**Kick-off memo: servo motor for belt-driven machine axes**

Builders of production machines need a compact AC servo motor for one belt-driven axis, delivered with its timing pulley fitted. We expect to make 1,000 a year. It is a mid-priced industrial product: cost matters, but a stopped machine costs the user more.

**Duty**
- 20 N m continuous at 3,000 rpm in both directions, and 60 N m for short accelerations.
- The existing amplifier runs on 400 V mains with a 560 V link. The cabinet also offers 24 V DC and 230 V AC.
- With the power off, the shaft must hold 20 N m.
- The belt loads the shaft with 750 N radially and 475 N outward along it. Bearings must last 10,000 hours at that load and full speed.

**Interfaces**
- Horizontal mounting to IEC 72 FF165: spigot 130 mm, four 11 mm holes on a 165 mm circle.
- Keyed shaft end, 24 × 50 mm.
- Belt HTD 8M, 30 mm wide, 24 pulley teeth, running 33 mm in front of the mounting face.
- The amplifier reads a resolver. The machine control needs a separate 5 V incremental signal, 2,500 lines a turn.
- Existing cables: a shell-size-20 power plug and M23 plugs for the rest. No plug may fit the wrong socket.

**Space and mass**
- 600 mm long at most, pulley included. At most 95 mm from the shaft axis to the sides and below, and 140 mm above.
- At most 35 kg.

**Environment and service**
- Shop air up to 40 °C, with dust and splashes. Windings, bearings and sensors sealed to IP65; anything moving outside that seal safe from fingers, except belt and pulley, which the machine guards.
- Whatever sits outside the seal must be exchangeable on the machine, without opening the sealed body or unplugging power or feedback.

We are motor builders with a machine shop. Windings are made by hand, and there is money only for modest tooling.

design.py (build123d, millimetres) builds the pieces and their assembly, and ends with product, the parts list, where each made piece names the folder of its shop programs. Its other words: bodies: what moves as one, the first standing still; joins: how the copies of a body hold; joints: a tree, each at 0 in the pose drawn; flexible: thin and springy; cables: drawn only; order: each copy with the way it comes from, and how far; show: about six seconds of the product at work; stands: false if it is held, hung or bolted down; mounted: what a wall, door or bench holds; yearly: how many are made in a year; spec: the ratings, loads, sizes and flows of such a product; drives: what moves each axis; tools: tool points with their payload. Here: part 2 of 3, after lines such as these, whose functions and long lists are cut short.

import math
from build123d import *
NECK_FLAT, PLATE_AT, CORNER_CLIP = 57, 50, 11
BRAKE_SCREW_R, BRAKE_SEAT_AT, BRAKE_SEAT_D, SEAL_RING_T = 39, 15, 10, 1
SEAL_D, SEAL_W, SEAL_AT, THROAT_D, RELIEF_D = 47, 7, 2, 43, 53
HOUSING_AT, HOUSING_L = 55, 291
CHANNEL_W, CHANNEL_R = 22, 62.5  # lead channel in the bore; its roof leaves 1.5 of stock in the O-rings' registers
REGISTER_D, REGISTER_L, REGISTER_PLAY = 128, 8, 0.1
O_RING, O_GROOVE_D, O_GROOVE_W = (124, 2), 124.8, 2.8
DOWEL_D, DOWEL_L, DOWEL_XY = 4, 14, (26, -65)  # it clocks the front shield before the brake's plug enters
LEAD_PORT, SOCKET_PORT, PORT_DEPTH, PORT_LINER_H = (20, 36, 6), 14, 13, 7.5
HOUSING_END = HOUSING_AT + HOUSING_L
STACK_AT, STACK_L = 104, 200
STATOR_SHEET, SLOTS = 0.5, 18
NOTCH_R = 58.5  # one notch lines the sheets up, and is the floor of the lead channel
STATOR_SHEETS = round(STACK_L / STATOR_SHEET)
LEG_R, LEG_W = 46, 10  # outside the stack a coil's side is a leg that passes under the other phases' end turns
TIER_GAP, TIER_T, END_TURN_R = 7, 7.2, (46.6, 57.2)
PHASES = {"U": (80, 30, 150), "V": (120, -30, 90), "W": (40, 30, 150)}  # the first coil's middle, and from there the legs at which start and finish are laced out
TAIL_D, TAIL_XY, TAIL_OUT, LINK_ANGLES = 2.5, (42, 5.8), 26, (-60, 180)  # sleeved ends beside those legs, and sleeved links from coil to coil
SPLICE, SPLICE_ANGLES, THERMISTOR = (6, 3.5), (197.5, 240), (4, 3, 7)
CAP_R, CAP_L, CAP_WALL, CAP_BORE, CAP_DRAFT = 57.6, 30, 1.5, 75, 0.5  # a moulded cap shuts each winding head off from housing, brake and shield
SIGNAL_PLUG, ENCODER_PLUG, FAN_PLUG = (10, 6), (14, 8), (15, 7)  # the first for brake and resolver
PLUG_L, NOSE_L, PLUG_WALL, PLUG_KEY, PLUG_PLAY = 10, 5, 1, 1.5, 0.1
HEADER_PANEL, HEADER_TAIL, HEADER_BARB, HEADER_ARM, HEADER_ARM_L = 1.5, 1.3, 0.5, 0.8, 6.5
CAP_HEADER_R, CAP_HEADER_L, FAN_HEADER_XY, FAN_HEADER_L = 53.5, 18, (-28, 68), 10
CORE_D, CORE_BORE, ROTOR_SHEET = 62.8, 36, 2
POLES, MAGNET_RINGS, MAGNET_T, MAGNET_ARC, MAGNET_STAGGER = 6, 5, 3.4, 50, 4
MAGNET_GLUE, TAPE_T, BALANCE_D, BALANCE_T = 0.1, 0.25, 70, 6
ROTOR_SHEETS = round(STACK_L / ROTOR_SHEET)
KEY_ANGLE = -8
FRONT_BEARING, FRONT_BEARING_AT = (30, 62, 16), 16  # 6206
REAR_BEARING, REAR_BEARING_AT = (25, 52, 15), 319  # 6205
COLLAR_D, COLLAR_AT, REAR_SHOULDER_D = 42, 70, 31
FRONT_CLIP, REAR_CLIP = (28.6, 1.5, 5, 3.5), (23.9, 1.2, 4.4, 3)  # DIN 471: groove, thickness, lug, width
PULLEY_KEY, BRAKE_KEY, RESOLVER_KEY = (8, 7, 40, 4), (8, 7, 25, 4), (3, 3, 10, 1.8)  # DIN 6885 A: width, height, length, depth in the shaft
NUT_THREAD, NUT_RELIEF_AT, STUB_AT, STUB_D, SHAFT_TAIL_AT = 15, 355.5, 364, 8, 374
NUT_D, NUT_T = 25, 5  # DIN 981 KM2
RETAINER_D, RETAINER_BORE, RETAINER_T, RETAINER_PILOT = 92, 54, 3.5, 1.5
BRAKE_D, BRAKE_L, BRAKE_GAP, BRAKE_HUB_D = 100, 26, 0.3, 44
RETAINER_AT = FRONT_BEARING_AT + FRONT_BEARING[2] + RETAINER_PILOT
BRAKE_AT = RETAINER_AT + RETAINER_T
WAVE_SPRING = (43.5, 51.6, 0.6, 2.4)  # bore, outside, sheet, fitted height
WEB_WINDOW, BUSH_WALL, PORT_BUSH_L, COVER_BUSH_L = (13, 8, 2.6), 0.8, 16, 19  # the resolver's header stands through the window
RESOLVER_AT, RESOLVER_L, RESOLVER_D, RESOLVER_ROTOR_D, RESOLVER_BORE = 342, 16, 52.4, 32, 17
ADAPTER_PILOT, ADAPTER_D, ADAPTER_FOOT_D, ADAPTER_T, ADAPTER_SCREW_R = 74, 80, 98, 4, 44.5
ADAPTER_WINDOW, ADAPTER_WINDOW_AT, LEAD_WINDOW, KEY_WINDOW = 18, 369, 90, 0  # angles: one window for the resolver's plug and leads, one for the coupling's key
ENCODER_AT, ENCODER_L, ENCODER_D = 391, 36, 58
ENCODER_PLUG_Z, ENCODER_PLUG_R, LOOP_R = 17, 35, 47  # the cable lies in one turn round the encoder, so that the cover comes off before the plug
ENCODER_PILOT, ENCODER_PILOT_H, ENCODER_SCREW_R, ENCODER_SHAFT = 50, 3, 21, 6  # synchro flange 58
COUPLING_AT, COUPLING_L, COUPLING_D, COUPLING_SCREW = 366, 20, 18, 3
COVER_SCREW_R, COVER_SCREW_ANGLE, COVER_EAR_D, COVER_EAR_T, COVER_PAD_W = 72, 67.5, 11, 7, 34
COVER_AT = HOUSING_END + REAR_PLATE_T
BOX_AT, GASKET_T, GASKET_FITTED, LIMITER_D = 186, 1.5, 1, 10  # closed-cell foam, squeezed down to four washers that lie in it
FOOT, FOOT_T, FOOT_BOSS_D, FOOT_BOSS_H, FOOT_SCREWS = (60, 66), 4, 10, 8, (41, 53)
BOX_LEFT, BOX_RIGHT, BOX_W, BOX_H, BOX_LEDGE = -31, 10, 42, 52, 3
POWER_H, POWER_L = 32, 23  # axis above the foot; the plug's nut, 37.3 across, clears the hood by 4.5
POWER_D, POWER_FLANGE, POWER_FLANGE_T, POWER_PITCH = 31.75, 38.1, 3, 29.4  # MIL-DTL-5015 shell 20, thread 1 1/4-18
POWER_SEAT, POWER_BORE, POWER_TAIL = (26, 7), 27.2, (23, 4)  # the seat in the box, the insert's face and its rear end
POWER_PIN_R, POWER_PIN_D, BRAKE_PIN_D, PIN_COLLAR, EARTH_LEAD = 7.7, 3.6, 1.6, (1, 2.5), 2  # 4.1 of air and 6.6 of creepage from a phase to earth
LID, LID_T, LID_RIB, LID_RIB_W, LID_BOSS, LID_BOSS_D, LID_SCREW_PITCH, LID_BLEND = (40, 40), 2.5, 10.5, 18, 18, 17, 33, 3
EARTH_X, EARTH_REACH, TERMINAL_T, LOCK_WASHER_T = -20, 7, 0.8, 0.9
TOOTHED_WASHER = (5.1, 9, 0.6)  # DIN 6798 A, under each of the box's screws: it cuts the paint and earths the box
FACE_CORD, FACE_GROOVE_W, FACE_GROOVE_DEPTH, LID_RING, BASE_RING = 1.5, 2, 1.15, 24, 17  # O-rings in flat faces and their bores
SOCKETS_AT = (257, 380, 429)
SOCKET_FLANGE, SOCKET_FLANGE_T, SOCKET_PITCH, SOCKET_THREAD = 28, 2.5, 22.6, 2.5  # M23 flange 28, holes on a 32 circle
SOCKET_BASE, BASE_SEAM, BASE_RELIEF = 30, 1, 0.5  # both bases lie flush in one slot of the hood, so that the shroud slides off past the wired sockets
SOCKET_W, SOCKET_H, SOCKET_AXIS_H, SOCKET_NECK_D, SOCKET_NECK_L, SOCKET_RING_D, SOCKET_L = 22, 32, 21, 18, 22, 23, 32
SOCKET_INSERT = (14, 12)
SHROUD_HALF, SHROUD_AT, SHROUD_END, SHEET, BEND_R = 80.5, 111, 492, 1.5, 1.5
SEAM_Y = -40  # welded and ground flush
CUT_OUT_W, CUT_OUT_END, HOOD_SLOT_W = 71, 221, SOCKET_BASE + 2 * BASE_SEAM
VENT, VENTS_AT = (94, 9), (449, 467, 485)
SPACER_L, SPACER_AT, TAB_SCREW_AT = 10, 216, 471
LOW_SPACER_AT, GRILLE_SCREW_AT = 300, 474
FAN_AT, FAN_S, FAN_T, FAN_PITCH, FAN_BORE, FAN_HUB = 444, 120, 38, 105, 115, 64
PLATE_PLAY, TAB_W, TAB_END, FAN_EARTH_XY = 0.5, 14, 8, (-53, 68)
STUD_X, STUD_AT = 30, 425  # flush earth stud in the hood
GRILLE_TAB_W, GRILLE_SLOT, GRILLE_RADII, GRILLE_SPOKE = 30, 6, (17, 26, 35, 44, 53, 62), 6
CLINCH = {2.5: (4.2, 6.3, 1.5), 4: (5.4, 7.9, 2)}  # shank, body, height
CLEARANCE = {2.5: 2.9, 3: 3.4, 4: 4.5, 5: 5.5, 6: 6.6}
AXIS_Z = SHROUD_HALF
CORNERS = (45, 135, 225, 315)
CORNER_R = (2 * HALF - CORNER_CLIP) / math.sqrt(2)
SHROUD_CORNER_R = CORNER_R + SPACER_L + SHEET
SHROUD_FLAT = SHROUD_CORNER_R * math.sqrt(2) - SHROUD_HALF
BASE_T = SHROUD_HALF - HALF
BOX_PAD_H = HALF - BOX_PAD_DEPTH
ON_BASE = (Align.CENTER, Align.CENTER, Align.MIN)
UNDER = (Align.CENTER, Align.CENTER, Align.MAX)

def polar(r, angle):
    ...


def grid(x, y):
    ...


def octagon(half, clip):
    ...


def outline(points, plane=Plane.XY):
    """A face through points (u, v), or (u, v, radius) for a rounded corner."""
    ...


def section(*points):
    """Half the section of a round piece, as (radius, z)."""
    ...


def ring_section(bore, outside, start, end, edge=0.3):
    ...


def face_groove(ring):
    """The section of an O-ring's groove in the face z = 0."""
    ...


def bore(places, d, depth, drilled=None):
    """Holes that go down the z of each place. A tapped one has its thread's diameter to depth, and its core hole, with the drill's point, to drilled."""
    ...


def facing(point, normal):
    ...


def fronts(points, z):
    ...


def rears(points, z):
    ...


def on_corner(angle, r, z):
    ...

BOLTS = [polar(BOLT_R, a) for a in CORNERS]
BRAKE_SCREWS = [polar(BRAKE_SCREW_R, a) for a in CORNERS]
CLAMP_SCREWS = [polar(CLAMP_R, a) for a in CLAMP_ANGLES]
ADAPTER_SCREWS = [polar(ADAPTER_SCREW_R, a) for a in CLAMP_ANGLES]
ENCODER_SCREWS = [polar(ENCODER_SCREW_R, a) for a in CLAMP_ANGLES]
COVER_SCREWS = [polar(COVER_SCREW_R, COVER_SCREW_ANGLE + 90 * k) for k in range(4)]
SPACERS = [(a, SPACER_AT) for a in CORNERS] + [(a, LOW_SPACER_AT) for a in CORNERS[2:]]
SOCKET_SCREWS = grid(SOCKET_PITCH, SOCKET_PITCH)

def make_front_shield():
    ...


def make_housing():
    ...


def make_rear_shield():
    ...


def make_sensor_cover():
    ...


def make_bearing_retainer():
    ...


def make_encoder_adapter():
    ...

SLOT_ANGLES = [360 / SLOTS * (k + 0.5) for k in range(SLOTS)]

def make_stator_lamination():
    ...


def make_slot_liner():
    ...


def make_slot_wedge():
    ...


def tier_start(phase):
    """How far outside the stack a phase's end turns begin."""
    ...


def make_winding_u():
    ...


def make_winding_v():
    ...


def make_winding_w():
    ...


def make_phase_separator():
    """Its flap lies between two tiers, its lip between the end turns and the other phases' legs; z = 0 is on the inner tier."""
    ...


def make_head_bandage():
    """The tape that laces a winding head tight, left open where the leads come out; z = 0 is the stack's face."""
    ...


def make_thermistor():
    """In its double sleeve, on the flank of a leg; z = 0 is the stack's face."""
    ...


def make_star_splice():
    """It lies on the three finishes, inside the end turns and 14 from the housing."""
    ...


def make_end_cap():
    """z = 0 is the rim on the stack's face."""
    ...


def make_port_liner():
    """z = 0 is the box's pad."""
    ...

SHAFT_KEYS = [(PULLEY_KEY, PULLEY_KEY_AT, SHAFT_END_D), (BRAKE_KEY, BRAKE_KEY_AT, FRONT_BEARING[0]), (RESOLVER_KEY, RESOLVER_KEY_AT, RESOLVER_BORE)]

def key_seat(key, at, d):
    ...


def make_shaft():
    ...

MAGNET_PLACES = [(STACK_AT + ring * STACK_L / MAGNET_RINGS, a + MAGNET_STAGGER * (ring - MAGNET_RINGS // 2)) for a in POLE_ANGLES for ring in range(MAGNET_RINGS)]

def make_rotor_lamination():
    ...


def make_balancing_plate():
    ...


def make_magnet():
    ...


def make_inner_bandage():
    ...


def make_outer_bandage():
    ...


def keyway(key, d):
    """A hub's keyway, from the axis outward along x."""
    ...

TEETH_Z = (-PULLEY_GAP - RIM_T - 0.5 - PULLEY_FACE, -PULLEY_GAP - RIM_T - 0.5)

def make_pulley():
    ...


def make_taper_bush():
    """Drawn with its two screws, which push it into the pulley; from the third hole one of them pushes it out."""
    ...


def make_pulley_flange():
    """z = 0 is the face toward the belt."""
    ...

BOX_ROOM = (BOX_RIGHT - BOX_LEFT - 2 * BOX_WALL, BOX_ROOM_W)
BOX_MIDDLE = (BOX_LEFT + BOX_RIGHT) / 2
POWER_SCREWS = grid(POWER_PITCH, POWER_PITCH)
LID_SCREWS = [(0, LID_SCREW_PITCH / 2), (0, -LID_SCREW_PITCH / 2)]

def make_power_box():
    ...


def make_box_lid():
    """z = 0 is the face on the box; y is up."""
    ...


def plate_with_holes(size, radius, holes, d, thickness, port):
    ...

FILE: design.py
def make_box_gasket():
    return plate_with_holes(FOOT, 3, grid(*FOOT_SCREWS), LIMITER_D, GASKET_T, Pos(BOX_MIDDLE, 0) * RectangleRounded(*BOX_ROOM, 5))


LONG_BASE = (CUT_OUT_END + BASE_SEAM - SOCKETS_AT[0], SOCKETS_AT[1] - HOOD_SLOT_W / 2 - SOCKETS_AT[0])  # the resolver's, from the hood's cut-out to the encoder's base


def base_outline(start, end):
    with BuildSketch() as plan:
        with Locations(((start + end) / 2, 0)):
            RectangleRounded(end - start, SOCKET_BASE, 3)
    return plan.sketch


def base_block(start, end):
    with BuildPart() as base:
        extrude(base_outline(start, end), amount=BASE_T)
        add(bore(rears([(0, 0)], BASE_T), SOCKET_PORT, BASE_T), mode=Mode.SUBTRACT)
        add(bore(rears(SOCKET_SCREWS, BASE_T), CLEARANCE[SOCKET_THREAD], BASE_T), mode=Mode.SUBTRACT)
        revolve(face_groove(BASE_RING), Axis.Z, mode=Mode.SUBTRACT)
    return base.part


def make_socket_base():
    return base_block(-SOCKET_BASE / 2, SOCKET_BASE / 2)


def make_resolver_base():
    """Its tail shuts the hood's slot, and is relieved so that it can't rock on shield and cover."""
    with BuildPart() as base:
        add(base_block(*LONG_BASE))
        with Locations((SOCKET_BASE / 2, 0, 0)):
            Box(LONG_BASE[1], SOCKET_BASE, BASE_RELIEF, align=(Align.MIN, Align.CENTER, Align.MIN), mode=Mode.SUBTRACT)
    return base.part


# ---- Shroud; z = 0 is its front edge

SHROUD_L = SHROUD_END - SHROUD_AT


def shroud_half(side):
    """The folded section above (1) or below (-1) the seam."""
    clip = SHROUD_HALF - SHROUD_FLAT
    with BuildSketch() as folded:
        add(outline([(*p, BEND_R + SHEET) for p in octagon(SHROUD_HALF, clip)]))
        add(outline([(*p, BEND_R) for p in octagon(SHROUD_HALF - SHEET, clip - SHEET * (2 - math.sqrt(2)))]), mode=Mode.SUBTRACT)
        with Locations((0, SEAM_Y + side * SHROUD_HALF)):
            Rectangle(3 * SHROUD_HALF, 2 * SHROUD_HALF, mode=Mode.INTERSECT)
    return folded.sketch.face()


def shroud_screws(angles):
    return [on_corner(a, SHROUD_CORNER_R, at - SHROUD_AT) for a, at in SPACERS + [(a, TAB_SCREW_AT) for a in CORNERS] if a in angles]


def hood_openings():
    """All that is cut from the hood's top, with x across and y behind the front edge."""
    with BuildSketch() as openings:
        RectangleRounded(CUT_OUT_W, 2 * (CUT_OUT_END - SHROUD_AT), 2)
        RectangleRounded(HOOD_SLOT_W, 2 * (SOCKETS_AT[1] - SHROUD_AT) + HOOD_SLOT_W, 3)
        fillet(openings.vertices().sort_by_distance((0, CUT_OUT_END - SHROUD_AT, 0))[:2], 3)  # leads the bases into the slot
        with Locations((0, SOCKETS_AT[2] - SHROUD_AT)):
            Circle(SOCKET_PORT / 2)
            with Locations(*SOCKET_SCREWS):
                Circle(CLINCH[SOCKET_THREAD][0] / 2)
        with Locations(*[(0, at - SHROUD_AT) for at in VENTS_AT]):
            SlotOverall(*VENT)
        with Locations((STUD_X, STUD_AT - SHROUD_AT)):
            Circle(2)
    return openings.sketch


def make_shroud_hood():
    with BuildPart() as hood:
        extrude(shroud_half(1), amount=SHROUD_L, dir=(0, 0, 1))
        extrude(Plane.XZ.offset(-SHROUD_HALF) * hood_openings(), amount=SHEET, dir=(0, -1, 0), mode=Mode.SUBTRACT)
        add(bore(shroud_screws(CORNERS[:2]) + [on_corner(a, SHROUD_HALF, GRILLE_SCREW_AT - SHROUD_AT) for a in (0, 180)], CLEARANCE[4], SHEET), mode=Mode.SUBTRACT)
    return hood.part


def make_shroud_tray():
    with BuildPart() as tray:
        extrude(shroud_half(-1), amount=SHROUD_L, dir=(0, 0, 1))
        add(bore(shroud_screws(CORNERS[2:]), CLEARANCE[4], SHEET), mode=Mode.SUBTRACT)
    return tray.part


PLATE_HALF = SHROUD_HALF - SHEET - PLATE_PLAY
FAN_TAB_R, GRILLE_TAB_R = SHROUD_CORNER_R - SHEET, SHROUD_HALF - SHEET
FAN_PLATE_AT, GRILLE_AT = FAN_AT - SHEET, SHROUD_END - 0.5
FAN_TAB_Z, GRILLE_TAB_Z = TAB_SCREW_AT - FAN_PLATE_AT, GRILLE_AT - GRILLE_SCREW_AT


def folded_tab(r, width, screw_z):
    """A tab that rises from the plate's edge, with its outside at x = r and a hole for a clinch nut."""
    root = r - SHEET - BEND_R - 2
    with BuildPart() as tab:
        extrude(outline([(root, 0), (r, 0, BEND_R + SHEET), (r, screw_z + TAB_END), (r - SHEET, screw_z + TAB_END), (r - SHEET, SHEET, BEND_R), (root, SHEET)], Plane.XZ), amount=width / 2, both=True)
        add(bore([on_corner(0, r, screw_z)], CLINCH[4][0], SHEET), mode=Mode.SUBTRACT)
    return tab.part


def fan_plate_blank():
    with BuildSketch() as blank:
        add(outline([(*p, 2) for p in octagon(PLATE_HALF, 2 * PLATE_HALF - (FAN_TAB_R - SHEET - BEND_R - 1) * math.sqrt(2))]))
        Circle(FAN_BORE / 2, mode=Mode.SUBTRACT)
        with Locations((0, PLATE_HALF)):
            RectangleRounded(SOCKET_FLANGE + 6, 4, 1, mode=Mode.SUBTRACT)  # passes under the socket's nuts
        with Locations(*grid(FAN_PITCH, FAN_PITCH), FAN_EARTH_XY):
            Circle(CLINCH[4][0] / 2, mode=Mode.SUBTRACT)
        with Locations(FAN_HEADER_XY):
            Rectangle(*[side + 2 * PLUG_PLAY for side in FAN_PLUG], mode=Mode.SUBTRACT)
    return blank.sketch


def make_fan_plate():
    with BuildPart() as plate:
        extrude(fan_plate_blank(), amount=SHEET, dir=(0, 0, 1))
        with PolarLocations(0, 4, start_angle=CORNERS[0]):
            add(folded_tab(FAN_TAB_R, TAB_W, FAN_TAB_Z))
    return plate.part


def grille_blank():
    with BuildSketch() as blank:
        add(outline([(*p, 2) for p in octagon(PLATE_HALF, SHROUD_HALF - SHROUD_FLAT)]))
        with PolarLocations(GRILLE_TAB_R, 2):
            RectangleRounded(2 * (SHEET + BEND_R + 1.5), GRILLE_TAB_W + 5, 1, mode=Mode.SUBTRACT)  # bend reliefs
        for r in GRILLE_RADII:
            end = math.degrees(math.asin((GRILLE_SLOT + GRILLE_SPOKE) / 2 / r))
            for angle in CORNERS:
                with BuildLine(mode=Mode.PRIVATE) as middle:
                    CenterArc((0, 0), r, angle + end, 90 - 2 * end)
                SlotArc(middle.edge(), GRILLE_SLOT, mode=Mode.SUBTRACT)
    return blank.sketch


def make_grille():
    with BuildPart() as grille:
        extrude(grille_blank(), amount=SHEET, dir=(0, 0, 1))
        with PolarLocations(0, 2):
            add(folded_tab(GRILLE_TAB_R, GRILLE_TAB_W, GRILLE_TAB_Z))
    return grille.part


# ---- Bought units


def ball_track(size, play):
    d, outside, width = size
    with BuildSketch(Plane.XZ) as ball:
        with Locations(((d + outside) / 4, width / 2)):
            Circle((outside - d) * 0.15 + play)
    return ball.sketch


def make_bearing_inner(size):
    d, outside, width = size
    with BuildPart() as ring:
        revolve(ring_section(d, d + (outside - d) * 0.32, 0, width, 0.5), Axis.Z)
        revolve(ball_track(size, 0.02), Axis.Z, mode=Mode.SUBTRACT)
    return ring.part


def make_bearing_outer(size):
    """With its row of balls and both sealing discs."""
    d, outside, width = size
    near, land, r = (d + (outside - d) * 0.32) / 2 + 0.05, outside / 2 - (outside - d) * 0.16, outside / 2
    with BuildPart() as ring:
        revolve(section((near, 0.5), (land, 0.5), (land, 0), (r - 0.5, 0), (r, 0.5), (r, width - 0.5), (r - 0.5, width), (land, width), (land, width - 0.5), (near, width - 0.5)), Axis.Z)
        revolve(ball_track(size, 0), Axis.Z)
    return ring.part


def make_shaft_seal():
    r, h, w = FRONT_BEARING[0] / 2, (SEAL_D - FRONT_BEARING[0]) / 2, SEAL_W
    case = [(0.93, 0), (1, 0.1), (1, 0.9), (0.93, 1), (0.76, 1), (0.72, 0.95), (0.72, 0.28)]
    lip = [(0.3, 0.28), (0.25, 0.42), (0.3, 0.56), (0.41, 0.66), (0.36, 0.88), (0.3, 0.95), (0.23, 0.95), (0, 0.72), (0.205, 0.28), (0.22, 0)]
    with BuildPart() as seal:
        revolve(section(*[(r + a * h, b * w) for a, b in case], *[(r + a * w, b * w) for a, b in lip]), Axis.Z)
    return seal.part


def make_circlip(size):
    groove, thickness, lug, width = size
    inner = groove / 2
    with BuildPart() as ring:
        with BuildSketch():
            with Locations((0, 0.2 * width)):
                Circle(inner + 0.8 * width)
            with Locations((0, -0.6 * inner)):
                Rectangle(12, inner + lug, align=(Align.CENTER, Align.MAX))
            Circle(inner + lug, mode=Mode.INTERSECT)
            Circle(inner, mode=Mode.SUBTRACT)
            Rectangle(4, inner + 2 * lug, align=(Align.CENTER, Align.MAX), mode=Mode.SUBTRACT)
            with Locations((4, -inner - lug / 2 + 0.6), (-4, -inner - lug / 2 + 0.6)):
                Circle(1, mode=Mode.SUBTRACT)
        extrude(amount=thickness)
    return ring.part


def make_wave_spring():
    """Three waves; 4.8 high when free."""
    inside, outside, thickness, height = WAVE_SPRING
    wave = (height - thickness) / 2
    edges = [Edge.make_spline([(*polar(d / 2, a), wave + wave * math.cos(math.radians(3 * a))) for a in range(0, 360, 10)], periodic=True) for d in (inside, outside)]
    with BuildPart() as spring:
        extrude(Face.make_surface_from_curves(*edges), amount=thickness, dir=(0, 0, 1))
    return spring.part


def make_o_ring(inside, cord):
    with BuildPart() as ring:
        Torus((inside + cord) / 2, cord / 2)
    return ring.part


def make_key(key):
    with BuildPart() as piece:
        with BuildSketch():
            SlotOverall(key[2], key[0])
        extrude(amount=key[1])
        chamfer(piece.edges().group_by(Axis.Z)[0] + piece.edges().group_by(Axis.Z)[-1], 0.25)
    return piece.part


def plug_nose(size, play=0.0):
    """The section in which a plug enters its socket; a clipped corner keys it. Contacts and latches are left out"""
    x, y = (side / 2 - PLUG_WALL - play for side in size)
    return outline([(-x, -y), (x, -y), (x, y - PLUG_KEY), (x - PLUG_KEY, y), (-x, y)])


def plug_pocket(size):
    """z = 0 is the socket's mouth."""
    with BuildPart() as pocket:
        extrude(plug_nose(size), amount=NOSE_L + 0.5, dir=(0, 0, -1))
        loft([Pos(0, 0, -0.6) * plug_nose(size), plug_nose(size, -0.6)], ruled=True)
    return pocket.part


def make_plug(size):
    """z = 0 is the socket's mouth."""
    with BuildPart() as plug:
        extrude(plug_nose(size, PLUG_PLAY / 2), amount=NOSE_L, dir=(0, 0, -1))
        chamfer(plug.edges().group_by(Axis.Z)[0], 0.5)
        Box(*size, PLUG_L, align=ON_BASE)
    return plug.part


def make_header(size, length):
    """A socket that snaps into a panel by two barbed arms; z = 0 is the panel's face."""
    x, tail = size[0] / 2, -HEADER_PANEL - HEADER_TAIL
    side = [(x, tail), (x + HEADER_BARB, -HEADER_PANEL - 0.2), (x + HEADER_BARB, -HEADER_PANEL), (x, -HEADER_PANEL), (x, 0), (x + 1.5, 0), (x + 1.5, 1), (x, 1), (x, length)]
    with BuildPart() as header:
        extrude(outline(side + [(-u, z) for u, z in side[::-1]], Plane.XZ), amount=size[1] / 2, both=True)
        with Locations(*[(way * (x - 1.5 * HEADER_ARM), 0, tail) for way in (1, -1)]):
            Box(HEADER_ARM, size[1], HEADER_ARM_L, align=ON_BASE, mode=Mode.SUBTRACT)
        with Locations((0, 0, length)):
            add(plug_pocket(size), mode=Mode.SUBTRACT)
    return header.part


def make_brake_plug():
    """It stands on a foot on the magnet's rim, and meets its header as the rotor goes in."""
    with BuildPart() as plug:
        add(make_plug(SIGNAL_PLUG))
        with Locations((0, -SIGNAL_PLUG[1] / 2)):
            Box(SIGNAL_PLUG[0], 2, PLUG_L, align=ON_BASE)
        with Locations((0, -CAP_HEADER_R)):
            Cylinder(BRAKE_D / 2, PLUG_L, align=ON_BASE, mode=Mode.SUBTRACT)
    return plug.part


def make_brake_magnet():
    r, pilot, big = BRAKE_HUB_D / 2 + 1, RETAINER_BORE / 2 - 0.03, BRAKE_D / 2
    with BuildPart() as magnet:
        revolve(section((r, -2), (pilot - 0.4, -2), (pilot, -1.6), (pilot, 0), (big - 0.5, 0), (big, 0.5), (big, BRAKE_L), (big - 6, BRAKE_L), (big - 6, BRAKE_L - 1),
                        (r + 9, BRAKE_L - 1), (r + 9, BRAKE_L), (r, BRAKE_L)), Axis.Z)
        add(bore(fronts(BRAKE_SCREWS, 0), 5, 11), mode=Mode.SUBTRACT)
    return magnet.part


BRAKE_HUB_AT = FRONT_BEARING_AT + FRONT_BEARING[2]


def make_brake_armature():
    """Hub, leaf spring and armature disc, drawn released."""
    r, hub, big, disc, end = FRONT_BEARING[0] / 2 + 0.01, BRAKE_HUB_D / 2, BRAKE_D / 2 - 1, BRAKE_AT + BRAKE_L + BRAKE_GAP - BRAKE_HUB_AT, COLLAR_AT - BRAKE_HUB_AT
    with BuildPart() as armature:
        revolve(section((r, 0), (hub - 2.5, 0), (hub - 2.5, 2), (hub, 2.5), (hub, disc), (big, disc), (big, disc + 4), (big - 8, disc + 4), (big - 8, end), (r + 0.5, end), (r, end - 0.5)), Axis.Z)
        extrude(keyway(BRAKE_KEY, FRONT_BEARING[0]), amount=end, dir=(0, 0, 1), mode=Mode.SUBTRACT)
    return armature.part


def make_resolver_stator():
    with BuildPart() as stator:
        revolve(ring_section(RESOLVER_ROTOR_D + 0.8, RESOLVER_D, 0, RESOLVER_L), Axis.Z)
    return stator.part


def make_resolver_rotor():
    with BuildPart() as rotor:
        revolve(ring_section(RESOLVER_BORE, RESOLVER_ROTOR_D, 0, RESOLVER_L), Axis.Z)
        extrude(keyway(RESOLVER_KEY, RESOLVER_BORE), amount=RESOLVER_L, dir=(0, 0, 1), mode=Mode.SUBTRACT)
    return rotor.part


def make_ring_nut():
    with BuildPart() as nut:
        revolve(ring_section(NUT_THREAD, NUT_D, 0, NUT_T), Axis.Z)
        with PolarLocations(NUT_D / 2, 4):
            Box(4, 4, 2 * NUT_T, mode=Mode.SUBTRACT)
    return nut.part


ENCODER_MOUTH = Location(Plane((0, ENCODER_PLUG_R, ENCODER_PLUG_Z), x_dir=(0, 0, 1), z_dir=(0, 1, 0)))


def make_encoder_body():
    pilot, r = ENCODER_PILOT / 2, ENCODER_D / 2
    with BuildPart() as body:
        revolve(section((ENCODER_SHAFT / 2 + 0.03, 0), (pilot - 0.3, 0), (pilot, 0.3), (pilot, ENCODER_PILOT_H), (r, ENCODER_PILOT_H), (r, 6), (r - 3, 6), (r - 3, 9), (r, 9),
                        (r, ENCODER_L, 2), (0, ENCODER_L), (0, 15.5), (ENCODER_SHAFT / 2 + 0.03, 15.5)), Axis.Z)
        add(bore(fronts(ENCODER_SCREWS, 0), 4, 8), mode=Mode.SUBTRACT)
        with Locations(ENCODER_MOUTH):
            Box(*ENCODER_PLUG, ENCODER_PLUG_R - r + 1, align=UNDER)
            add(plug_pocket(ENCODER_PLUG), mode=Mode.SUBTRACT)
    return body.part


def make_encoder_shaft():
    with BuildPart() as shaft:
        Cylinder(ENCODER_SHAFT / 2, 26)
        chamfer(shaft.edges().filter_by(GeomType.CIRCLE), 0.3)
    return shaft.part


COUPLING_SCREWS = [(COUPLING_SCREW, STUB_D), (COUPLING_L - COUPLING_SCREW, ENCODER_SHAFT)]


def make_coupling():
    r = COUPLING_D / 2
    bellows = [p for z in (6, 8, 10, 12) for p in ((r, z), (r - 2, z + 0.5), (r - 2, z + 1), (r, z + 1.5))]
    with BuildPart() as coupling:
        revolve(section((STUB_D / 2, 0), (r, 0), *bellows, (r, COUPLING_L), (ENCODER_SHAFT / 2, COUPLING_L), (ENCODER_SHAFT / 2, COUPLING_L - 7), (STUB_D / 2, COUPLING_L - 7)), Axis.Z)
        add(bore([on_corner(KEY_WINDOW, r, z) for z, _ in COUPLING_SCREWS], 3, r), mode=Mode.SUBTRACT)
    return coupling.part


def make_fan_frame():
    with BuildPart() as frame:
        with BuildSketch(Plane.XY, Plane.XY.offset(FAN_T - 5)):
            RectangleRounded(FAN_S, FAN_S, 6)
        extrude(amount=5)
        Cylinder(FAN_S / 2 - 0.2, FAN_T, align=ON_BASE)
        Cylinder(FAN_BORE / 2, FAN_T, align=ON_BASE, mode=Mode.SUBTRACT)
        Cylinder(FAN_HUB / 2, 5, align=ON_BASE)
        with PolarLocations((FAN_HUB + FAN_BORE) / 4, 3, start_angle=90):
            Box((FAN_BORE - FAN_HUB) / 2 + 2, 5, 5, align=ON_BASE)
        add(bore(rears(grid(FAN_PITCH, FAN_PITCH), FAN_T), 4.3, FAN_T), mode=Mode.SUBTRACT)
    return frame.part


def make_fan_rotor():
    low, high, tip = 5.4, FAN_T - 0.5, FAN_BORE / 2 - 1.5
    with BuildPart() as blade:
        for r, lean in ((FAN_HUB / 2 - 6, 48), (tip + 2, 32)):
            half = (high - low - 3) / math.sin(math.radians(lean)) / 2 * 0.9
            with BuildSketch(Plane((r, 0, (low + high) / 2), (0, *polar(1, lean)), (1, 0, 0))):
                with BuildLine():
                    ThreePointArc((-half, 0), (0, half * 0.14 + 1.5), (half, 0))
                    ThreePointArc((half, 0), (0, half * 0.14), (-half, 0))
                make_face()
        loft()
        Cylinder(tip, high, align=ON_BASE, mode=Mode.INTERSECT)
    with BuildPart() as rotor:
        revolve(section((0, low), (FAN_HUB / 2, low), (FAN_HUB / 2, high, 2.5), (0, high)), Axis.Z)
        with PolarLocations(0, 5):
            add(blade.part)
    return rotor.part


INSERT_FACE = POWER_FLANGE_T + 3


def make_power_socket():
    """z = 0 is the face on the box."""
    r, mouth, spigot, (tail, back) = POWER_D / 2, POWER_BORE / 2, POWER_SEAT[0] / 2 - 0.2, POWER_TAIL
    with BuildPart() as socket:
        revolve(section((tail / 2, -back), (spigot, -back), (spigot, 0), (r - 1, 0), (r - 1, POWER_FLANGE_T + 2), (r, POWER_FLANGE_T + 2), (r, POWER_L - 1), (r - 1, POWER_L),
                        (mouth, POWER_L), (mouth, 1.5), (tail / 2, 1.5)), Axis.Z)
        with Locations((0, -mouth, INSERT_FACE)):
            Box(2.5, 3, POWER_L - INSERT_FACE - 1, align=ON_BASE)  # polarising key
    return socket.part


def make_power_flange():
    return plate_with_holes((POWER_FLANGE, POWER_FLANGE), 3, POWER_SCREWS, CLEARANCE[3], POWER_FLANGE_T, Circle(POWER_D / 2 - 1))


POWER_PINS = {"earth": (0, 0), **{name: polar(POWER_PIN_R, 18 + 72 * k) for k, name in enumerate(("W", "V", "U", "brake+", "brake-"))}}


def make_power_insert():
    """It fills the shell. Each pin stands in a collar, and the earth's makes first."""
    mouth, (tail, back) = POWER_BORE / 2, POWER_TAIL
    with BuildPart() as insert:
        revolve(section((0, -back), (tail / 2, -back), (tail / 2, 1.5), (mouth, 1.5), (mouth, INSERT_FACE), (0, INSERT_FACE)), Axis.Z)
        for name, place in POWER_PINS.items():
            r = (BRAKE_PIN_D if "brake" in name else POWER_PIN_D) / 2
            with Locations((*place, INSERT_FACE)):
                Cylinder(r + PIN_COLLAR[0], PIN_COLLAR[1], align=ON_BASE)
                Cylinder(r, POWER_L - INSERT_FACE - 4 + EARTH_LEAD * (name == "earth"), align=ON_BASE)
    return insert.part


def make_angled_socket():
    """z = 0 is the flange's underside; the mouth faces +x."""
    with BuildPart() as socket:
        with BuildSketch():
            RectangleRounded(SOCKET_FLANGE, SOCKET_FLANGE, 4)
        extrude(amount=SOCKET_FLANGE_T)
        extrude(outline(octagon(SOCKET_W / 2, 6.5)), amount=SOCKET_H, dir=(0, 0, 1))
        chamfer(socket.edges().group_by(Axis.Z)[-1], 0.6)
        with Locations(facing((0, 0, SOCKET_AXIS_H), (1, 0, 0))):
            Cylinder(SOCKET_NECK_D / 2, SOCKET_NECK_L, align=ON_BASE)
        add(bore([facing((SOCKET_NECK_L, 0, SOCKET_AXIS_H), (1, 0, 0))], *SOCKET_INSERT), mode=Mode.SUBTRACT)
        add(bore(rears(SOCKET_SCREWS, SOCKET_FLANGE_T), 2.7, SOCKET_FLANGE_T), mode=Mode.SUBTRACT)
    return socket.part


def make_socket_mouth(pin_d, *circles):
    """The M23 x 1 sleeve with its key and its pins, on circles of (radius, count)."""
    r, length = SOCKET_RING_D / 2, SOCKET_L - SOCKET_NECK_L
    with BuildPart() as mouth:
        revolve(section((0, 0), (r - 0.6, 0), (r, 0.6), (r, length - 0.6), (r - 0.6, length), (r - 1.8, length), (r - 1.8, 1.5), (0, 1.5)), Axis.Z)
        Cylinder(SOCKET_INSERT[0] / 2, SOCKET_INSERT[1], align=UNDER)
        for radius, count in circles:
            with PolarLocations(radius, count):
                Cylinder(pin_d / 2, length - 2, align=ON_BASE)
        with Locations((r - 1.8, 0)):
            Box(2, 1.6, length - 1, align=ON_BASE)
    return mouth.part


def make_earth_terminal():
    """An angled crimp ring; its barrel stands up."""
    with BuildPart() as terminal:
        with BuildSketch():
            Circle(4.25)
            Rectangle(EARTH_REACH, 3.4, align=(Align.MIN, Align.CENTER))
            Circle(2.15, mode=Mode.SUBTRACT)
        extrude(amount=TERMINAL_T)
        with Locations((EARTH_REACH, 0)):
            Cylinder(2, 7, align=ON_BASE)
    return terminal.part


def make_bush(d, length):
    with BuildPart() as bush:
        revolve(ring_section(d - 0.2 - 2 * BUSH_WALL, d - 0.2, 0, length, 0.2), Axis.Z)
    return bush.part


def make_spacer():
    with BuildPart() as spacer:
        with BuildSketch():
            RegularPolygon(3.5, 6, major_radius=False)
        extrude(amount=SPACER_L)
        Cylinder(2, 8, align=UNDER)
        add(bore(rears([(0, 0)], SPACER_L), 4, 8), mode=Mode.SUBTRACT)
    return spacer.part


HEADS = {2.5: (4.5, 2), 3: (5.5, 2.5), 4: (7, 3), 5: (8.5, 4), 6: (10, 5)}  # across the head, across the key


def make_cap_screw(d, length):
    head, key = HEADS[d]
    with BuildPart() as screw:
        revolve(section((0, -length), (0.4 * d, -length), (d / 2, 0.1 * d - length), (d / 2, 0), (head / 2, 0), (head / 2, 0.9 * d), (0.45 * head, d), (0, d)), Axis.Z)
        with BuildSketch(Plane.XY.offset(d)):
            RegularPolygon(key / 2, 6, major_radius=False)
        extrude(amount=-0.55 * d, mode=Mode.SUBTRACT)
    return screw.part


def make_button_screw():
    with BuildPart() as screw:
        revolve(section((0, -6), (1.6, -6), (2, -5.6), (2, 0), (3.8, 0), (3.8, 0.35), (2.6, 2.2, 2), (0, 2.2)), Axis.Z)
        with BuildSketch(Plane.XY.offset(2.2)):
            RegularPolygon(1.25, 6, major_radius=False)
        extrude(amount=-1.4, mode=Mode.SUBTRACT)
    return screw.part


def make_set_screw(d, length):
    with BuildPart() as screw:
        revolve(section((0, -length), (0.4 * d, -length), (d / 2, 0.1 * d - length), (d / 2, 0), (0, 0)), Axis.Z)
        with BuildSketch():
            RegularPolygon(d / 4, 6, major_radius=False)
        extrude(amount=-d / 2, mode=Mode.SUBTRACT)
    return screw.part


def make_clinch_nut(d):
    shank, body, height = CLINCH[d]
    with BuildPart() as nut:
        revolve(section((d / 2, -0.9), (shank / 2, -0.9), (shank / 2, 0), (body / 2, 0), (body / 2, height), (d / 2, height)), Axis.Z)
    return nut.part


def make_washer(inside, outside, thickness):
    with BuildPart() as washer:
        revolve(section((inside / 2, 0), (outside / 2, 0), (outside / 2, thickness), (inside / 2, thickness)), Axis.Z)
    return washer.part


def make_lock_washer():
    with BuildPart() as washer:
        add(make_washer(4.1, 7.6, LOCK_WASHER_T))
        Box(4, 0.5, 2 * LOCK_WASHER_T, align=(Align.MIN, Align.CENTER, Align.CENTER), mode=Mode.SUBTRACT)
    return washer.part


def make_toothed_washer():
    """Drawn pressed flat."""
    with BuildPart() as washer:
        add(make_washer(*TOOTHED_WASHER))
        with PolarLocations(TOOTHED_WASHER[1] / 2, 14):
            Box(2.2, 0.3, 2 * TOOTHED_WASHER[2], mode=Mode.SUBTRACT)
    return washer.part


def make_earth_stud():
    with BuildPart() as stud:
        revolve(section((0, 0), (2, 0), (2, 9.5), (1.55, 10), (0, 10)), Axis.Z)
    return stud.part


def make_earth_nut():
    with BuildPart() as nut:
        with BuildSketch():
            RegularPolygon(3.5, 6, major_radius=False)
        extrude(amount=3.2)
        revolve(ring_section(4, 8.2, 0, 3.2, 0.45), Axis.Z, mode=Mode.INTERSECT)
    return nut.part


def make_dowel():
    with BuildPart() as dowel:
        Cylinder(DOWEL_D / 2, DOWEL_L, align=ON_BASE)
        chamfer(dowel.edges().filter_by(GeomType.CIRCLE), 0.4)
    return dowel.part


# ---- Places

MOTOR = Location(Plane((0, 0, AXIS_Z), x_dir=(-1, 0, 0), z_dir=(0, 1, 0)))
ROTOR = MOTOR * Rot(0, 0, KEY_ANGLE)
FLIP = Rot(0, 180, 0)
BOX = Pos(0, BOX_AT, AXIS_Z + BOX_PAD_H + GASKET_FITTED)
POWER = BOX * Location(Plane((BOX_LEFT, 0, POWER_H), x_dir=(0, -1, 0), z_dir=(-1, 0, 0)))
LID_SEAT = BOX * Location(Plane((BOX_RIGHT, 0, POWER_H), x_dir=(0, 1, 0), z_dir=(1, 0, 0)))
SOCKETS = [Pos(0, at, AXIS_Z + SHROUD_HALF) * Rot(0, 0, turn) for at, turn in zip(SOCKETS_AT, (90, 180, 180))]
STUD = MOTOR * Location(Plane((STUD_X, SHROUD_HALF, STUD_AT), x_dir=(-1, 0, 0), z_dir=(0, -1, 0)))
EARTH_SEATS = [BOX * Pos(EARTH_X, 0, -GASKET_FITTED), MOTOR * Pos(*FAN_EARTH_XY, FAN_AT), STUD * Pos(0, 0, SHEET)]
FAN_SEATS = [MOTOR * place for place in rears(grid(FAN_PITCH, FAN_PITCH), FAN_AT + FAN_T)]
MOUTH = facing((SOCKET_NECK_L, 0, SOCKET_AXIS_H), (1, 0, 0))
BUSH_TOP = AXIS_Z + SHROUD_HALF - 0.5


def behind(at, turn=0, frame=MOTOR):
    return frame * Location((0, 0, at), (0, 0, turn))


def stack_ends(turn=0):
    """The stack's front and rear face, with z outward."""
    return [behind(STACK_AT, turn) * FLIP, behind(STACK_AT + STACK_L, turn)]


START_LEGS = {phase: middle + start for phase, (middle, start, _) in PHASES.items()}
BRAKE_HEADER, RESOLVER_HEADER = (end * Pos(0, CAP_HEADER_R, CAP_L + CAP_WALL) for end in stack_ends())
FAN_HEADER = MOTOR * Pos(*FAN_HEADER_XY, FAN_PLATE_AT) * FLIP


if __name__ == "__main__":
    stator_lamination, rotor_lamination, magnet, liner, wedge = make_stator_lamination(), make_rotor_lamination(), make_magnet(), make_slot_liner(), make_slot_wedge()
    thermistor, balancing_plate, pulley_flange, o_ring, dowel = make_thermistor(), make_balancing_plate(), make_pulley_flange(), make_o_ring(*O_RING), make_dowel()
    separator, head_bandage, end_cap, cap_header = make_phase_separator(), make_head_bandage(), make_end_cap(), make_header(SIGNAL_PLUG, CAP_HEADER_L)
    base_ring, lock_washer, toothed_washer = make_o_ring(BASE_RING, FACE_CORD), make_lock_washer(), make_toothed_washer()
    sealing_ring, limiter = make_washer(5.2, 9, SEAL_RING_T), make_washer(5.3, LIMITER_D, GASKET_FITTED)
    spacer, button_screw, clamp_washer, earth_terminal = make_spacer(), make_button_screw(), make_washer(4.3, 12, 1), make_earth_terminal()
    socket_nut, m4_nut, m3_set_screw = make_clinch_nut(SOCKET_THREAD), make_clinch_nut(4), make_set_screw(3, 5)
    screw = {size: make_cap_screw(*size) for size in ((2.5, 6), (2.5, 16), (3, 10), (3, 16), (4, 8), (4, 10), (4, 12), (4, 45), (5, 16), (5, 30), (6, 20))}
    assembly = Compound(children=[
        MOTOR * make_front_shield(),  # Front shield-1
        behind(HOUSING_AT) * make_housing(),  # Housing-1
        behind(HOUSING_END) * make_rear_shield(),  # Rear shield-1
        behind(COVER_AT) * make_sensor_cover(),  # Sensor cover-1
        *[MOTOR * place * screw[6, 20] for place in fronts(BOLTS, PLATE_AT) + rears(BOLTS, COVER_AT)],  # Shield screw
        *[MOTOR * place * screw[4, 12] for place in rears(COVER_SCREWS, COVER_AT + COVER_EAR_T)],  # Cover screw
        *[MOTOR * Pos(*DOWEL_XY, at) * dowel for at in (HOUSING_AT - 0.4 * DOWEL_L, HOUSING_END - 0.6 * DOWEL_L)],  # Dowel
        *[behind(at) * o_ring for at in (HOUSING_AT + REGISTER_L / 2, HOUSING_END - REGISTER_L / 2, COVER_AT + REGISTER_L / 2)],  # O-ring
        *[behind(STACK_AT + k * STATOR_SHEET) * stator_lamination for k in range(STATOR_SHEETS)],  # Stator lamination
        *[behind(STACK_AT, a) * liner for a in SLOT_ANGLES],  # Slot liner
        *[behind(STACK_AT, a) * wedge for a in SLOT_ANGLES],  # Slot wedge
        behind(STACK_AT, PHASES["U"][0]) * make_winding_u(),  # Winding U-1
        behind(STACK_AT, PHASES["V"][0]) * make_winding_v(),  # Winding V-1
        behind(STACK_AT, PHASES["W"][0]) * make_winding_w(),  # Winding W-1
        *[end * Pos(0, 0, tier_start(phase) + TIER_T) * separator for phase in "UV" for end in stack_ends(PHASES[phase][0])],  # Phase separator
        *[end * head_bandage for end in stack_ends()],  # Head bandage
        behind(STACK_AT) * make_star_splice(),  # Star splice-1
        *[behind(STACK_AT + STACK_L, a) * thermistor for a in START_LEGS.values()],  # Thermistor
        *[end * end_cap for end in stack_ends()],  # End cap
        BRAKE_HEADER * cap_header,  # Brake header-1
        BRAKE_HEADER * Pos(0, 0, CAP_HEADER_L) * make_brake_plug(),  # Brake plug-1
        RESOLVER_HEADER * cap_header,  # Resolver header-1

        RESOLVER_HEADER * Pos(0, 0, CAP_HEADER_L) * make_plug(SIGNAL_PLUG),  # Resolver plug-1
        ROTOR * make_shaft(),  # Shaft-1
        *[behind(STACK_AT + k * ROTOR_SHEET, 0, ROTOR) * rotor_lamination for k in range(ROTOR_SHEETS)],  # Rotor lamination
        *[behind(at, 0, ROTOR) * balancing_plate for at in (STACK_AT - BALANCE_T, STACK_AT + STACK_L)],  # Balancing plate
        *[behind(at, a, ROTOR) * magnet for at, a in MAGNET_PLACES],  # Magnet
        behind(STACK_AT) * make_inner_bandage(),  # Inner bandage-1
        behind(STACK_AT) * make_outer_bandage(),  # Outer bandage-1
        behind(FRONT_BEARING_AT) * make_bearing_inner(FRONT_BEARING),  # Front bearing inner-1
        behind(FRONT_BEARING_AT) * make_bearing_outer(FRONT_BEARING),  # Front bearing outer-1
        behind(REAR_BEARING_AT) * make_bearing_inner(REAR_BEARING),  # Rear bearing inner-1
        behind(REAR_BEARING_AT) * make_bearing_outer(REAR_BEARING),  # Rear bearing outer-1
        behind(FRONT_BEARING_AT - FRONT_CLIP[1]) * make_circlip(FRONT_CLIP),  # Front circlip-1
        behind(REAR_BEARING_AT + REAR_BEARING[2]) * make_circlip(REAR_CLIP),  # Rear circlip-1
        behind(REAR_BEARING_AT + REAR_BEARING[2]) * make_wave_spring(),  # Wave spring-1
        behind(SEAL_AT) * make_shaft_seal(),  # Shaft seal-1
        behind(RETAINER_AT) * make_bearing_retainer(),  # Bearing retainer-1
        behind(BRAKE_AT) * make_brake_magnet(),  # Brake magnet-1
        behind(BRAKE_HUB_AT, 0, ROTOR) * make_brake_armature(),  # Brake armature-1
        ROTOR * key_seat(*SHAFT_KEYS[1]).location * make_key(BRAKE_KEY),  # Brake key-1
        *[MOTOR * place * sealing_ring for place in fronts(BRAKE_SCREWS, BRAKE_SEAT_AT)],  # Sealing ring
        *[MOTOR * place * screw[5, 30] for place in fronts(BRAKE_SCREWS, BRAKE_SEAT_AT - SEAL_RING_T)],  # Brake screw
        behind(RESOLVER_AT) * make_resolver_stator(),  # Resolver stator-1
        behind(RESOLVER_AT, 0, ROTOR) * make_resolver_rotor(),  # Resolver rotor-1
        ROTOR * key_seat(*SHAFT_KEYS[2]).location * make_key(RESOLVER_KEY),  # Resolver key-1
        behind(RESOLVER_AT + RESOLVER_L, 0, ROTOR) * make_ring_nut(),  # Resolver nut-1
        *[MOTOR * place * clamp_washer for place in rears(CLAMP_SCREWS, RESOLVER_AT + RESOLVER_L)],  # Clamp washer
        *[MOTOR * place * screw[4, 10] for place in rears(CLAMP_SCREWS, RESOLVER_AT + RESOLVER_L + 1) + rears(ADAPTER_SCREWS, COVER_AT + ADAPTER_T) + fronts(ENCODER_SCREWS, ENCODER_AT - ADAPTER_T)],  # Sensor screw
        behind(COVER_AT) * make_encoder_adapter(),  # Encoder adapter-1
        behind(ENCODER_AT) * make_encoder_body(),  # Encoder body-1
        behind(ENCODER_AT + 2) * make_encoder_shaft(),  # Encoder shaft-1
        behind(ENCODER_AT) * ENCODER_MOUTH * make_plug(ENCODER_PLUG),  # Encoder plug-1
        behind(COUPLING_AT) * make_coupling(),  # Coupling-1
        *[MOTOR * on_corner(KEY_WINDOW, d / 2 + 5, COUPLING_AT + z) * m3_set_screw for z, d in COUPLING_SCREWS],  # Coupling screw
        ROTOR * make_pulley(),  # Pulley-1
        *[place * pulley_flange for place in (behind(TEETH_Z[0]) * FLIP, behind(TEETH_Z[1]))],  # Pulley flange
        ROTOR * key_seat(*SHAFT_KEYS[0]).location * make_key(PULLEY_KEY),  # Pulley key-1
        ROTOR * make_taper_bush(),  # Taper bush-1
        BOX * make_power_box(),  # Power box-1
        BOX * Pos(0, 0, -(GASKET_T + GASKET_FITTED) / 2) * make_box_gasket(),  # Box gasket-1
        *[BOX * Pos(*p, -GASKET_FITTED) * limiter for p in grid(*FOOT_SCREWS)],  # Gasket washer
        *[BOX * place * toothed_washer for place in rears(grid(*FOOT_SCREWS), FOOT_BOSS_H)],  # Toothed washer
        *[BOX * place * screw[5, 16] for place in rears(grid(*FOOT_SCREWS), FOOT_BOSS_H + TOOTHED_WASHER[2])],  # Box screw
        BOX * Pos(0, 0, -GASKET_FITTED) * make_port_liner(),  # Port liner-1
        LID_SEAT * Pos(0, 0, FACE_GROOVE_DEPTH / 2) * make_o_ring(LID_RING, FACE_CORD),  # Lid O-ring-1
        LID_SEAT * make_box_lid(),  # Box lid-1
        *[LID_SEAT * place * screw[3, 16] for place in rears(LID_SCREWS, LID_RIB)],  # Lid screw
        POWER * make_power_socket(),  # Power socket-1
        POWER * make_power_flange(),  # Power socket flange-1
        POWER * make_power_insert(),  # Power socket insert-1
        *[POWER * place * screw[3, 10] for place in rears(POWER_SCREWS, POWER_FLANGE_T)],  # Power socket screw
        *[place * earth_terminal for place in EARTH_SEATS],  # Earth terminal
        *[place * lock_washer for place in [seat * Pos(0, 0, TERMINAL_T) for seat in EARTH_SEATS] + FAN_SEATS],  # Lock washer
        *[place * Pos(0, 0, TERMINAL_T + LOCK_WASHER_T) * screw[4, 8] for place in EARTH_SEATS[:2]],  # Earth screw
        STUD * make_earth_stud(),  # Earth stud-1
        EARTH_SEATS[2] * Pos(0, 0, TERMINAL_T + LOCK_WASHER_T) * make_earth_nut(),  # Earth nut-1
        SOCKETS[0] * make_angled_socket(),  # Resolver socket-1
        SOCKETS[0] * MOUTH * make_socket_mouth(1, (6.5, 9), (2.4, 3)),  # Resolver socket mouth-1
        SOCKETS[1] * make_angled_socket(),  # Encoder socket-1
        SOCKETS[1] * MOUTH * make_socket_mouth(1, (6.8, 11), (3.2, 6)),  # Encoder socket mouth-1
        SOCKETS[2] * make_angled_socket(),  # Fan socket-1
        SOCKETS[2] * MOUTH * make_socket_mouth(2, (5.5, 6)),  # Fan socket mouth-1
        SOCKETS[0] * Pos(0, 0, -BASE_T) * make_resolver_base(),  # Resolver base-1
        SOCKETS[1] * Pos(0, 0, -BASE_T) * make_socket_base(),  # Socket base-1
        *[place * Pos(0, 0, FACE_GROOVE_DEPTH / 2 - BASE_T) * base_ring for place in SOCKETS[:2]],  # Base O-ring
        *[socket * place * screw[2.5, 16] for socket in SOCKETS[:2] for place in rears(SOCKET_SCREWS, SOCKET_FLANGE_T)],  # Socket screw
        *[SOCKETS[2] * place * screw[2.5, 6] for place in rears(SOCKET_SCREWS, SOCKET_FLANGE_T)],  # Fan socket screw
        *[SOCKETS[2] * place * socket_nut for place in fronts(SOCKET_SCREWS, -SHEET)],  # Socket nut
        behind(SHROUD_AT) * make_shroud_hood(),  # Shroud hood-1
        behind(SHROUD_AT) * make_shroud_tray(),  # Shroud tray-1
        *[MOTOR * on_corner(a, CORNER_R, at) * spacer for a, at in SPACERS],  # Spacer
        *[MOTOR * on_corner(a, SHROUD_CORNER_R, at) * button_screw for a, at in SPACERS + [(a, TAB_SCREW_AT) for a in CORNERS]],  # Shroud screw
        *[MOTOR * on_corner(a, SHROUD_HALF, GRILLE_SCREW_AT) * button_screw for a in (0, 180)],  # Shroud screw
        behind(FAN_PLATE_AT) * make_fan_plate(),  # Fan plate-1
        behind(GRILLE_AT) * FLIP * make_grille(),  # Grille-1
        *[MOTOR * on_corner(a, FAN_TAB_R - SHEET, TAB_SCREW_AT) * FLIP * m4_nut for a in CORNERS],  # Clinch nut
        *[MOTOR * place * m4_nut for place in fronts([*grid(FAN_PITCH, FAN_PITCH), FAN_EARTH_XY], FAN_PLATE_AT)],  # Clinch nut
        *[MOTOR * on_corner(a, GRILLE_TAB_R - SHEET, GRILLE_SCREW_AT) * FLIP * m4_nut for a in (0, 180)],  # Clinch nut
        FAN_HEADER * make_header(FAN_PLUG, FAN_HEADER_L),  # Fan header-1
        FAN_HEADER * Pos(0, 0, FAN_HEADER_L) * make_plug(FAN_PLUG),  # Fan plug-1
        Pos(0, SOCKETS_AT[0], BUSH_TOP - PORT_BUSH_L) * make_bush(SOCKET_PORT, PORT_BUSH_L),  # Port bush-1
        Pos(0, SOCKETS_AT[1], BUSH_TOP - COVER_BUSH_L) * make_bush(SOCKET_PORT, COVER_BUSH_L),  # Cover bush-1
        behind(FAN_AT) * make_fan_frame(),  # Fan frame-1
        behind(FAN_AT) * make_fan_rotor(),  # Fan rotor-1
        *[place * Pos(0, 0, LOCK_WASHER_T) * screw[4, 45] for place in FAN_SEATS],  # Fan screw
    ])


# ---- The product

FORWARD, REARWARD, UP, DOWN, LEFT, RIGHT = [0, -1, 0], [0, 1, 0], [0, 0, 1], [0, 0, -1], [-1, 0, 0], [1, 0, 0]


def copies(name, last, first=1):
    return [f"{name}-{k}" for k in range(first, last + 1)]


def put(names, way, travel):
    return {"put": [names] if isinstance(names, str) else names, "from": list(way), "travel": travel}


def wound(name):
    return {"put": [name], "in_place": "wound"}


def outward(angle):
    x, y = polar(1, angle)
    return [-x, 0, y]


def lead(d, colour, *corners):
    """A wire through corners (x, y, height above the axis), each rounded to a little over three diameters."""
    points = [Vector(x, y, AXIS_Z + h) for x, y, h in corners]
    through = [(points[0], (points[1] - points[0]).normalized())]
    for before, corner, after in zip(points, points[1:], points[2:]):
        come, go = (corner - before).normalized(), (after - corner).normalized()
        leg = 3.2 * d * math.tan(math.radians(come.get_angle(go)) / 2)
        through += [(corner - come * leg, come), (corner + go * leg, go)]
    through.append((points[-1], (points[-1] - points[-2]).normalized()))
    return {"d": d, "finish": f"{colour} plastic", "through": [["frame", list(p), list(way)] for p, way in through]}


def beside_leg(phase, place, y):
    """A point at place (along the radius, across it) of the leg at which a phase starts."""
    x, h, _ = Vector(place).rotate(Axis.Z, START_LEGS[phase])
    return -x, y, h


LANE_H = (NOTCH_R + CHANNEL_R) / 2
STACK_END, CAP_OUT = STACK_AT + STACK_L, CAP_L + CAP_WALL
POWER_PIN_X, POWER_AXIS_H = BOX_LEFT + POWER_TAIL[1], BOX_PAD_H + GASKET_FITTED + POWER_H


def to_power_pin(name, x, h, lean=0.2):
    y, top = BOX_AT - POWER_PINS[name][0], POWER_AXIS_H + POWER_PINS[name][1]
    return [(x, y, h), (x - lean * (top - h), y, top), (POWER_PIN_X, y, top)]


def phase_lead(phase, x, colour):
    return lead(3, colour, beside_leg(phase, TAIL_XY, STACK_AT - TAIL_OUT), (x, STACK_AT - TAIL_OUT - 1.8, LANE_H), *to_power_pin(phase, x, LANE_H))


def brake_leads(name, pole, x, colour):
    """From the magnet to its plug, and from the header to the power socket."""
    face, back = STACK_AT - CAP_OUT, STACK_AT - CAP_OUT - CAP_HEADER_L - PLUG_L
    return [lead(1.5, colour, (pole, BRAKE_AT + 1.5, BRAKE_D / 2), (pole, back - 3, CAP_HEADER_R), (pole, back, CAP_HEADER_R)),
            lead(1.5, colour, (pole, face - 8, CAP_HEADER_R + SIGNAL_PLUG[1] / 2), (x, face - 3, LANE_H), *to_power_pin(name, x, LANE_H))]


def to_signal_socket(x):
    return [(x, SOCKETS_AT[0], LANE_H), (x, SOCKETS_AT[0], SHROUD_HALF)]


def resolver_leads(x, colour):
    """From the resolver to its plug, and from the header to the socket."""
    turn, back, tail = ADAPTER_WINDOW_AT + 2, STACK_END + CAP_OUT + CAP_HEADER_L + PLUG_L, STACK_END + CAP_L - HEADER_TAIL
    return [lead(2, colour, (x, RESOLVER_AT + RESOLVER_L, 22), (x, turn, 22), (x, turn, CAP_HEADER_R), (x, back, CAP_HEADER_R)),
            lead(2, colour, (x, tail, CAP_HEADER_R + 1), (x, tail - 5, LANE_H), *to_signal_socket(x))]


def off_thermistor(phase, side, out):
    """Its inner (-1) or outer (1) wire, until it is that far outside the stack."""
    place = (TAIL_XY[0] + side, (LEG_W + THERMISTOR[1]) / 2)
    return [beside_leg(phase, place, STACK_END + TIER_GAP + THERMISTOR[2]), beside_leg(phase, place, STACK_END + out)]


def encoder_lead():
    y, angles = ENCODER_AT + ENCODER_PLUG_Z, range(120, 421, 30)
    loop = [(-polar(LOOP_R, a)[0], y + (SOCKETS_AT[1] - y) * k / (len(angles) - 1), polar(LOOP_R, a)[1]) for k, a in enumerate(angles)]
    return lead(4.5, "black", (ENCODER_PLUG[1] / 2, y, loop[0][2]), *loop, (0, SOCKETS_AT[1], LOOP_R), (0, SOCKETS_AT[1], SHROUD_HALF))


FAN_X, FAN_H = -FAN_HEADER_XY[0], FAN_HEADER_XY[1]


def fan_leads(pole, colour, start):
    """From the fan's side to a pole (-1, 0, 1) of the header, and from the plug to the socket."""
    x, turn = FAN_X + 4.2 * pole, FAN_PLATE_AT - FAN_HEADER_L - PLUG_L - 10 - 2.5 * pole
    across = -2.2 * pole + 2
    return [lead(2, colour, *start, (x, start[-1][1], FAN_H), (x, FAN_AT + HEADER_TAIL, FAN_H)),
            lead(2, colour, (x, FAN_PLATE_AT - FAN_HEADER_L - PLUG_L, FAN_H), (x, turn, FAN_H), (across, turn, FAN_H), (across, SOCKETS_AT[2], FAN_H), (across, SOCKETS_AT[2], SHROUD_HALF))]


STATOR_STACK, ROTOR_STACK = copies("Stator lamination", STATOR_SHEETS), copies("Rotor lamination", ROTOR_SHEETS)
MAGNETS, LINERS, WEDGES = copies("Magnet", POLES * MAGNET_RINGS), copies("Slot liner", SLOTS), copies("Slot wedge", SLOTS)
WINDINGS = ["Winding U-1", "Winding V-1", "Winding W-1"]
BLACK, SCREW_BLACK = "#2b2c30 paint", "blackened steel"
BRAKE = "permanent-magnet holding brake 24 V 18 W, 22 N m up to 120 C, 100 x 38, bore 30, with a floating blind-mate plug"
RESOLVER = "frameless resolver size 21, 2 poles, 7 V 10 kHz, bore 17"
ENCODER = "incremental encoder 58 with synchro flange, 2500 lines, 5 V 0.12 A, shaft 6, with its angled latching plug"
PULLEY = "flanged timing pulley HTD 24-8M-30, steel, bored for a taper bush 1108 that sits 9 behind its front face"
RESOLVER_PAIR = "keyed latching connector, snap-in header and plug, 8 poles, 125 V 2 A, 150 C"
FAN_PAIR = "keyed latching connector, snap-in header and plug, 2 poles + leading earth, 300 V 9 A"
FAN = "mains axial fan with impedance-protected shaded-pole motor 120 x 120 x 38, 230 V 20 W, 160 m3/h"
POWER_SOCKET = "flange receptacle, shell size 20 with thread 1 1/4-18, with its O-ring, 3 poles + leading earth + 2, 630 V 46 A"
ANGLED_SOCKETS = {  # no plug fits another's socket
    "Resolver socket": "angled flange receptacle M23 with its O-ring, 12 pins, 160 V 7 A",
    "Encoder socket": "angled flange receptacle M23 with its O-ring, 17 pins, 125 V 7 A",
    "Fan socket": "angled flange receptacle M23 with its O-ring, 5 poles + leading earth, 630 V 28 A"}
WIRE = {"bought": "enamelled copper wire 0.8 mm, class H, 3 coils of 21 turns, 4 in hand, all wound the same way round", "material": "copper", "finish": "copper", "grams": 670}
TAPE = {"bought": "glass-fibre banding tape 10 x 0.25", "material": "glass fibre", "finish": "#d8d2b0 plastic", "grams": 20}


def female(d, pitch, start, end):
    return {"male": False, "d": d, "pitch": pitch, "from": list(start), "to": list(end)}


product = {
    "name": "Force-cooled AC servo motor with timing pulley",
    "yearly": 1000,
    "pieces": {
        "Front shield": {"folder": "front_shield", "material": "aluminium A356", "finish": "#66645e aluminium", "inside": "#3a3938 paint"},
        "Housing": {"folder": "housing", "material": "aluminium 6063-T6", "finish": BLACK},
        "Rear shield": {"folder": "rear_shield", "material": "aluminium A356", "finish": BLACK},
        "Sensor cover": {"folder": "sensor_cover", "material": "aluminium A356", "finish": BLACK},
        "Stator lamination": {"folder": "stator_lamination", "material": "electrical steel M400-50A", "finish": "steel"},
        "Rotor lamination": {"folder": "rotor_lamination", "material": "steel DC01", "finish": "steel"},
        "Shaft": {"folder": "shaft", "material": "steel C45", "finish": "#6a675e steel", "threads": [{"male": True, "d": NUT_THREAD, "pitch": 1, "from": [0, 0, NUT_RELIEF_AT + 2], "to": [0, 0, STUB_AT]}]},
        "Balancing plate": {"folder": "balancing_plate", "material": "aluminium 6061-T6", "finish": "aluminium"},
        "Bearing retainer": {"folder": "bearing_retainer", "material": "aluminium 6061-T6", "finish": "aluminium"},
        "Encoder adapter": {"folder": "encoder_adapter", "material": "aluminium 6061-T6", "finish": "aluminium"},
        "End cap": {"folder": "end_cap", "material": "PPS-GF40", "finish": "#4a3b2c plastic"},
        "Power box": {"folder": "power_box", "material": "aluminium A356", "finish": BLACK},
        "Box lid": {"folder": "box_lid", "material": "aluminium 6061-T6", "finish": BLACK},
        "Socket base": {"folder": "socket_base", "material": "aluminium 6061-T6", "finish": BLACK},
        "Resolver base": {"folder": "resolver_base", "material": "aluminium 6061-T6", "finish": BLACK},
        "Box gasket": {"folder": "box_gasket", "material": "foam", "finish": "black rubber"},  # closed-cell nitrile
        "Shroud hood": {"folder": "shroud_hood", "material": "steel DC01", "finish": BLACK},
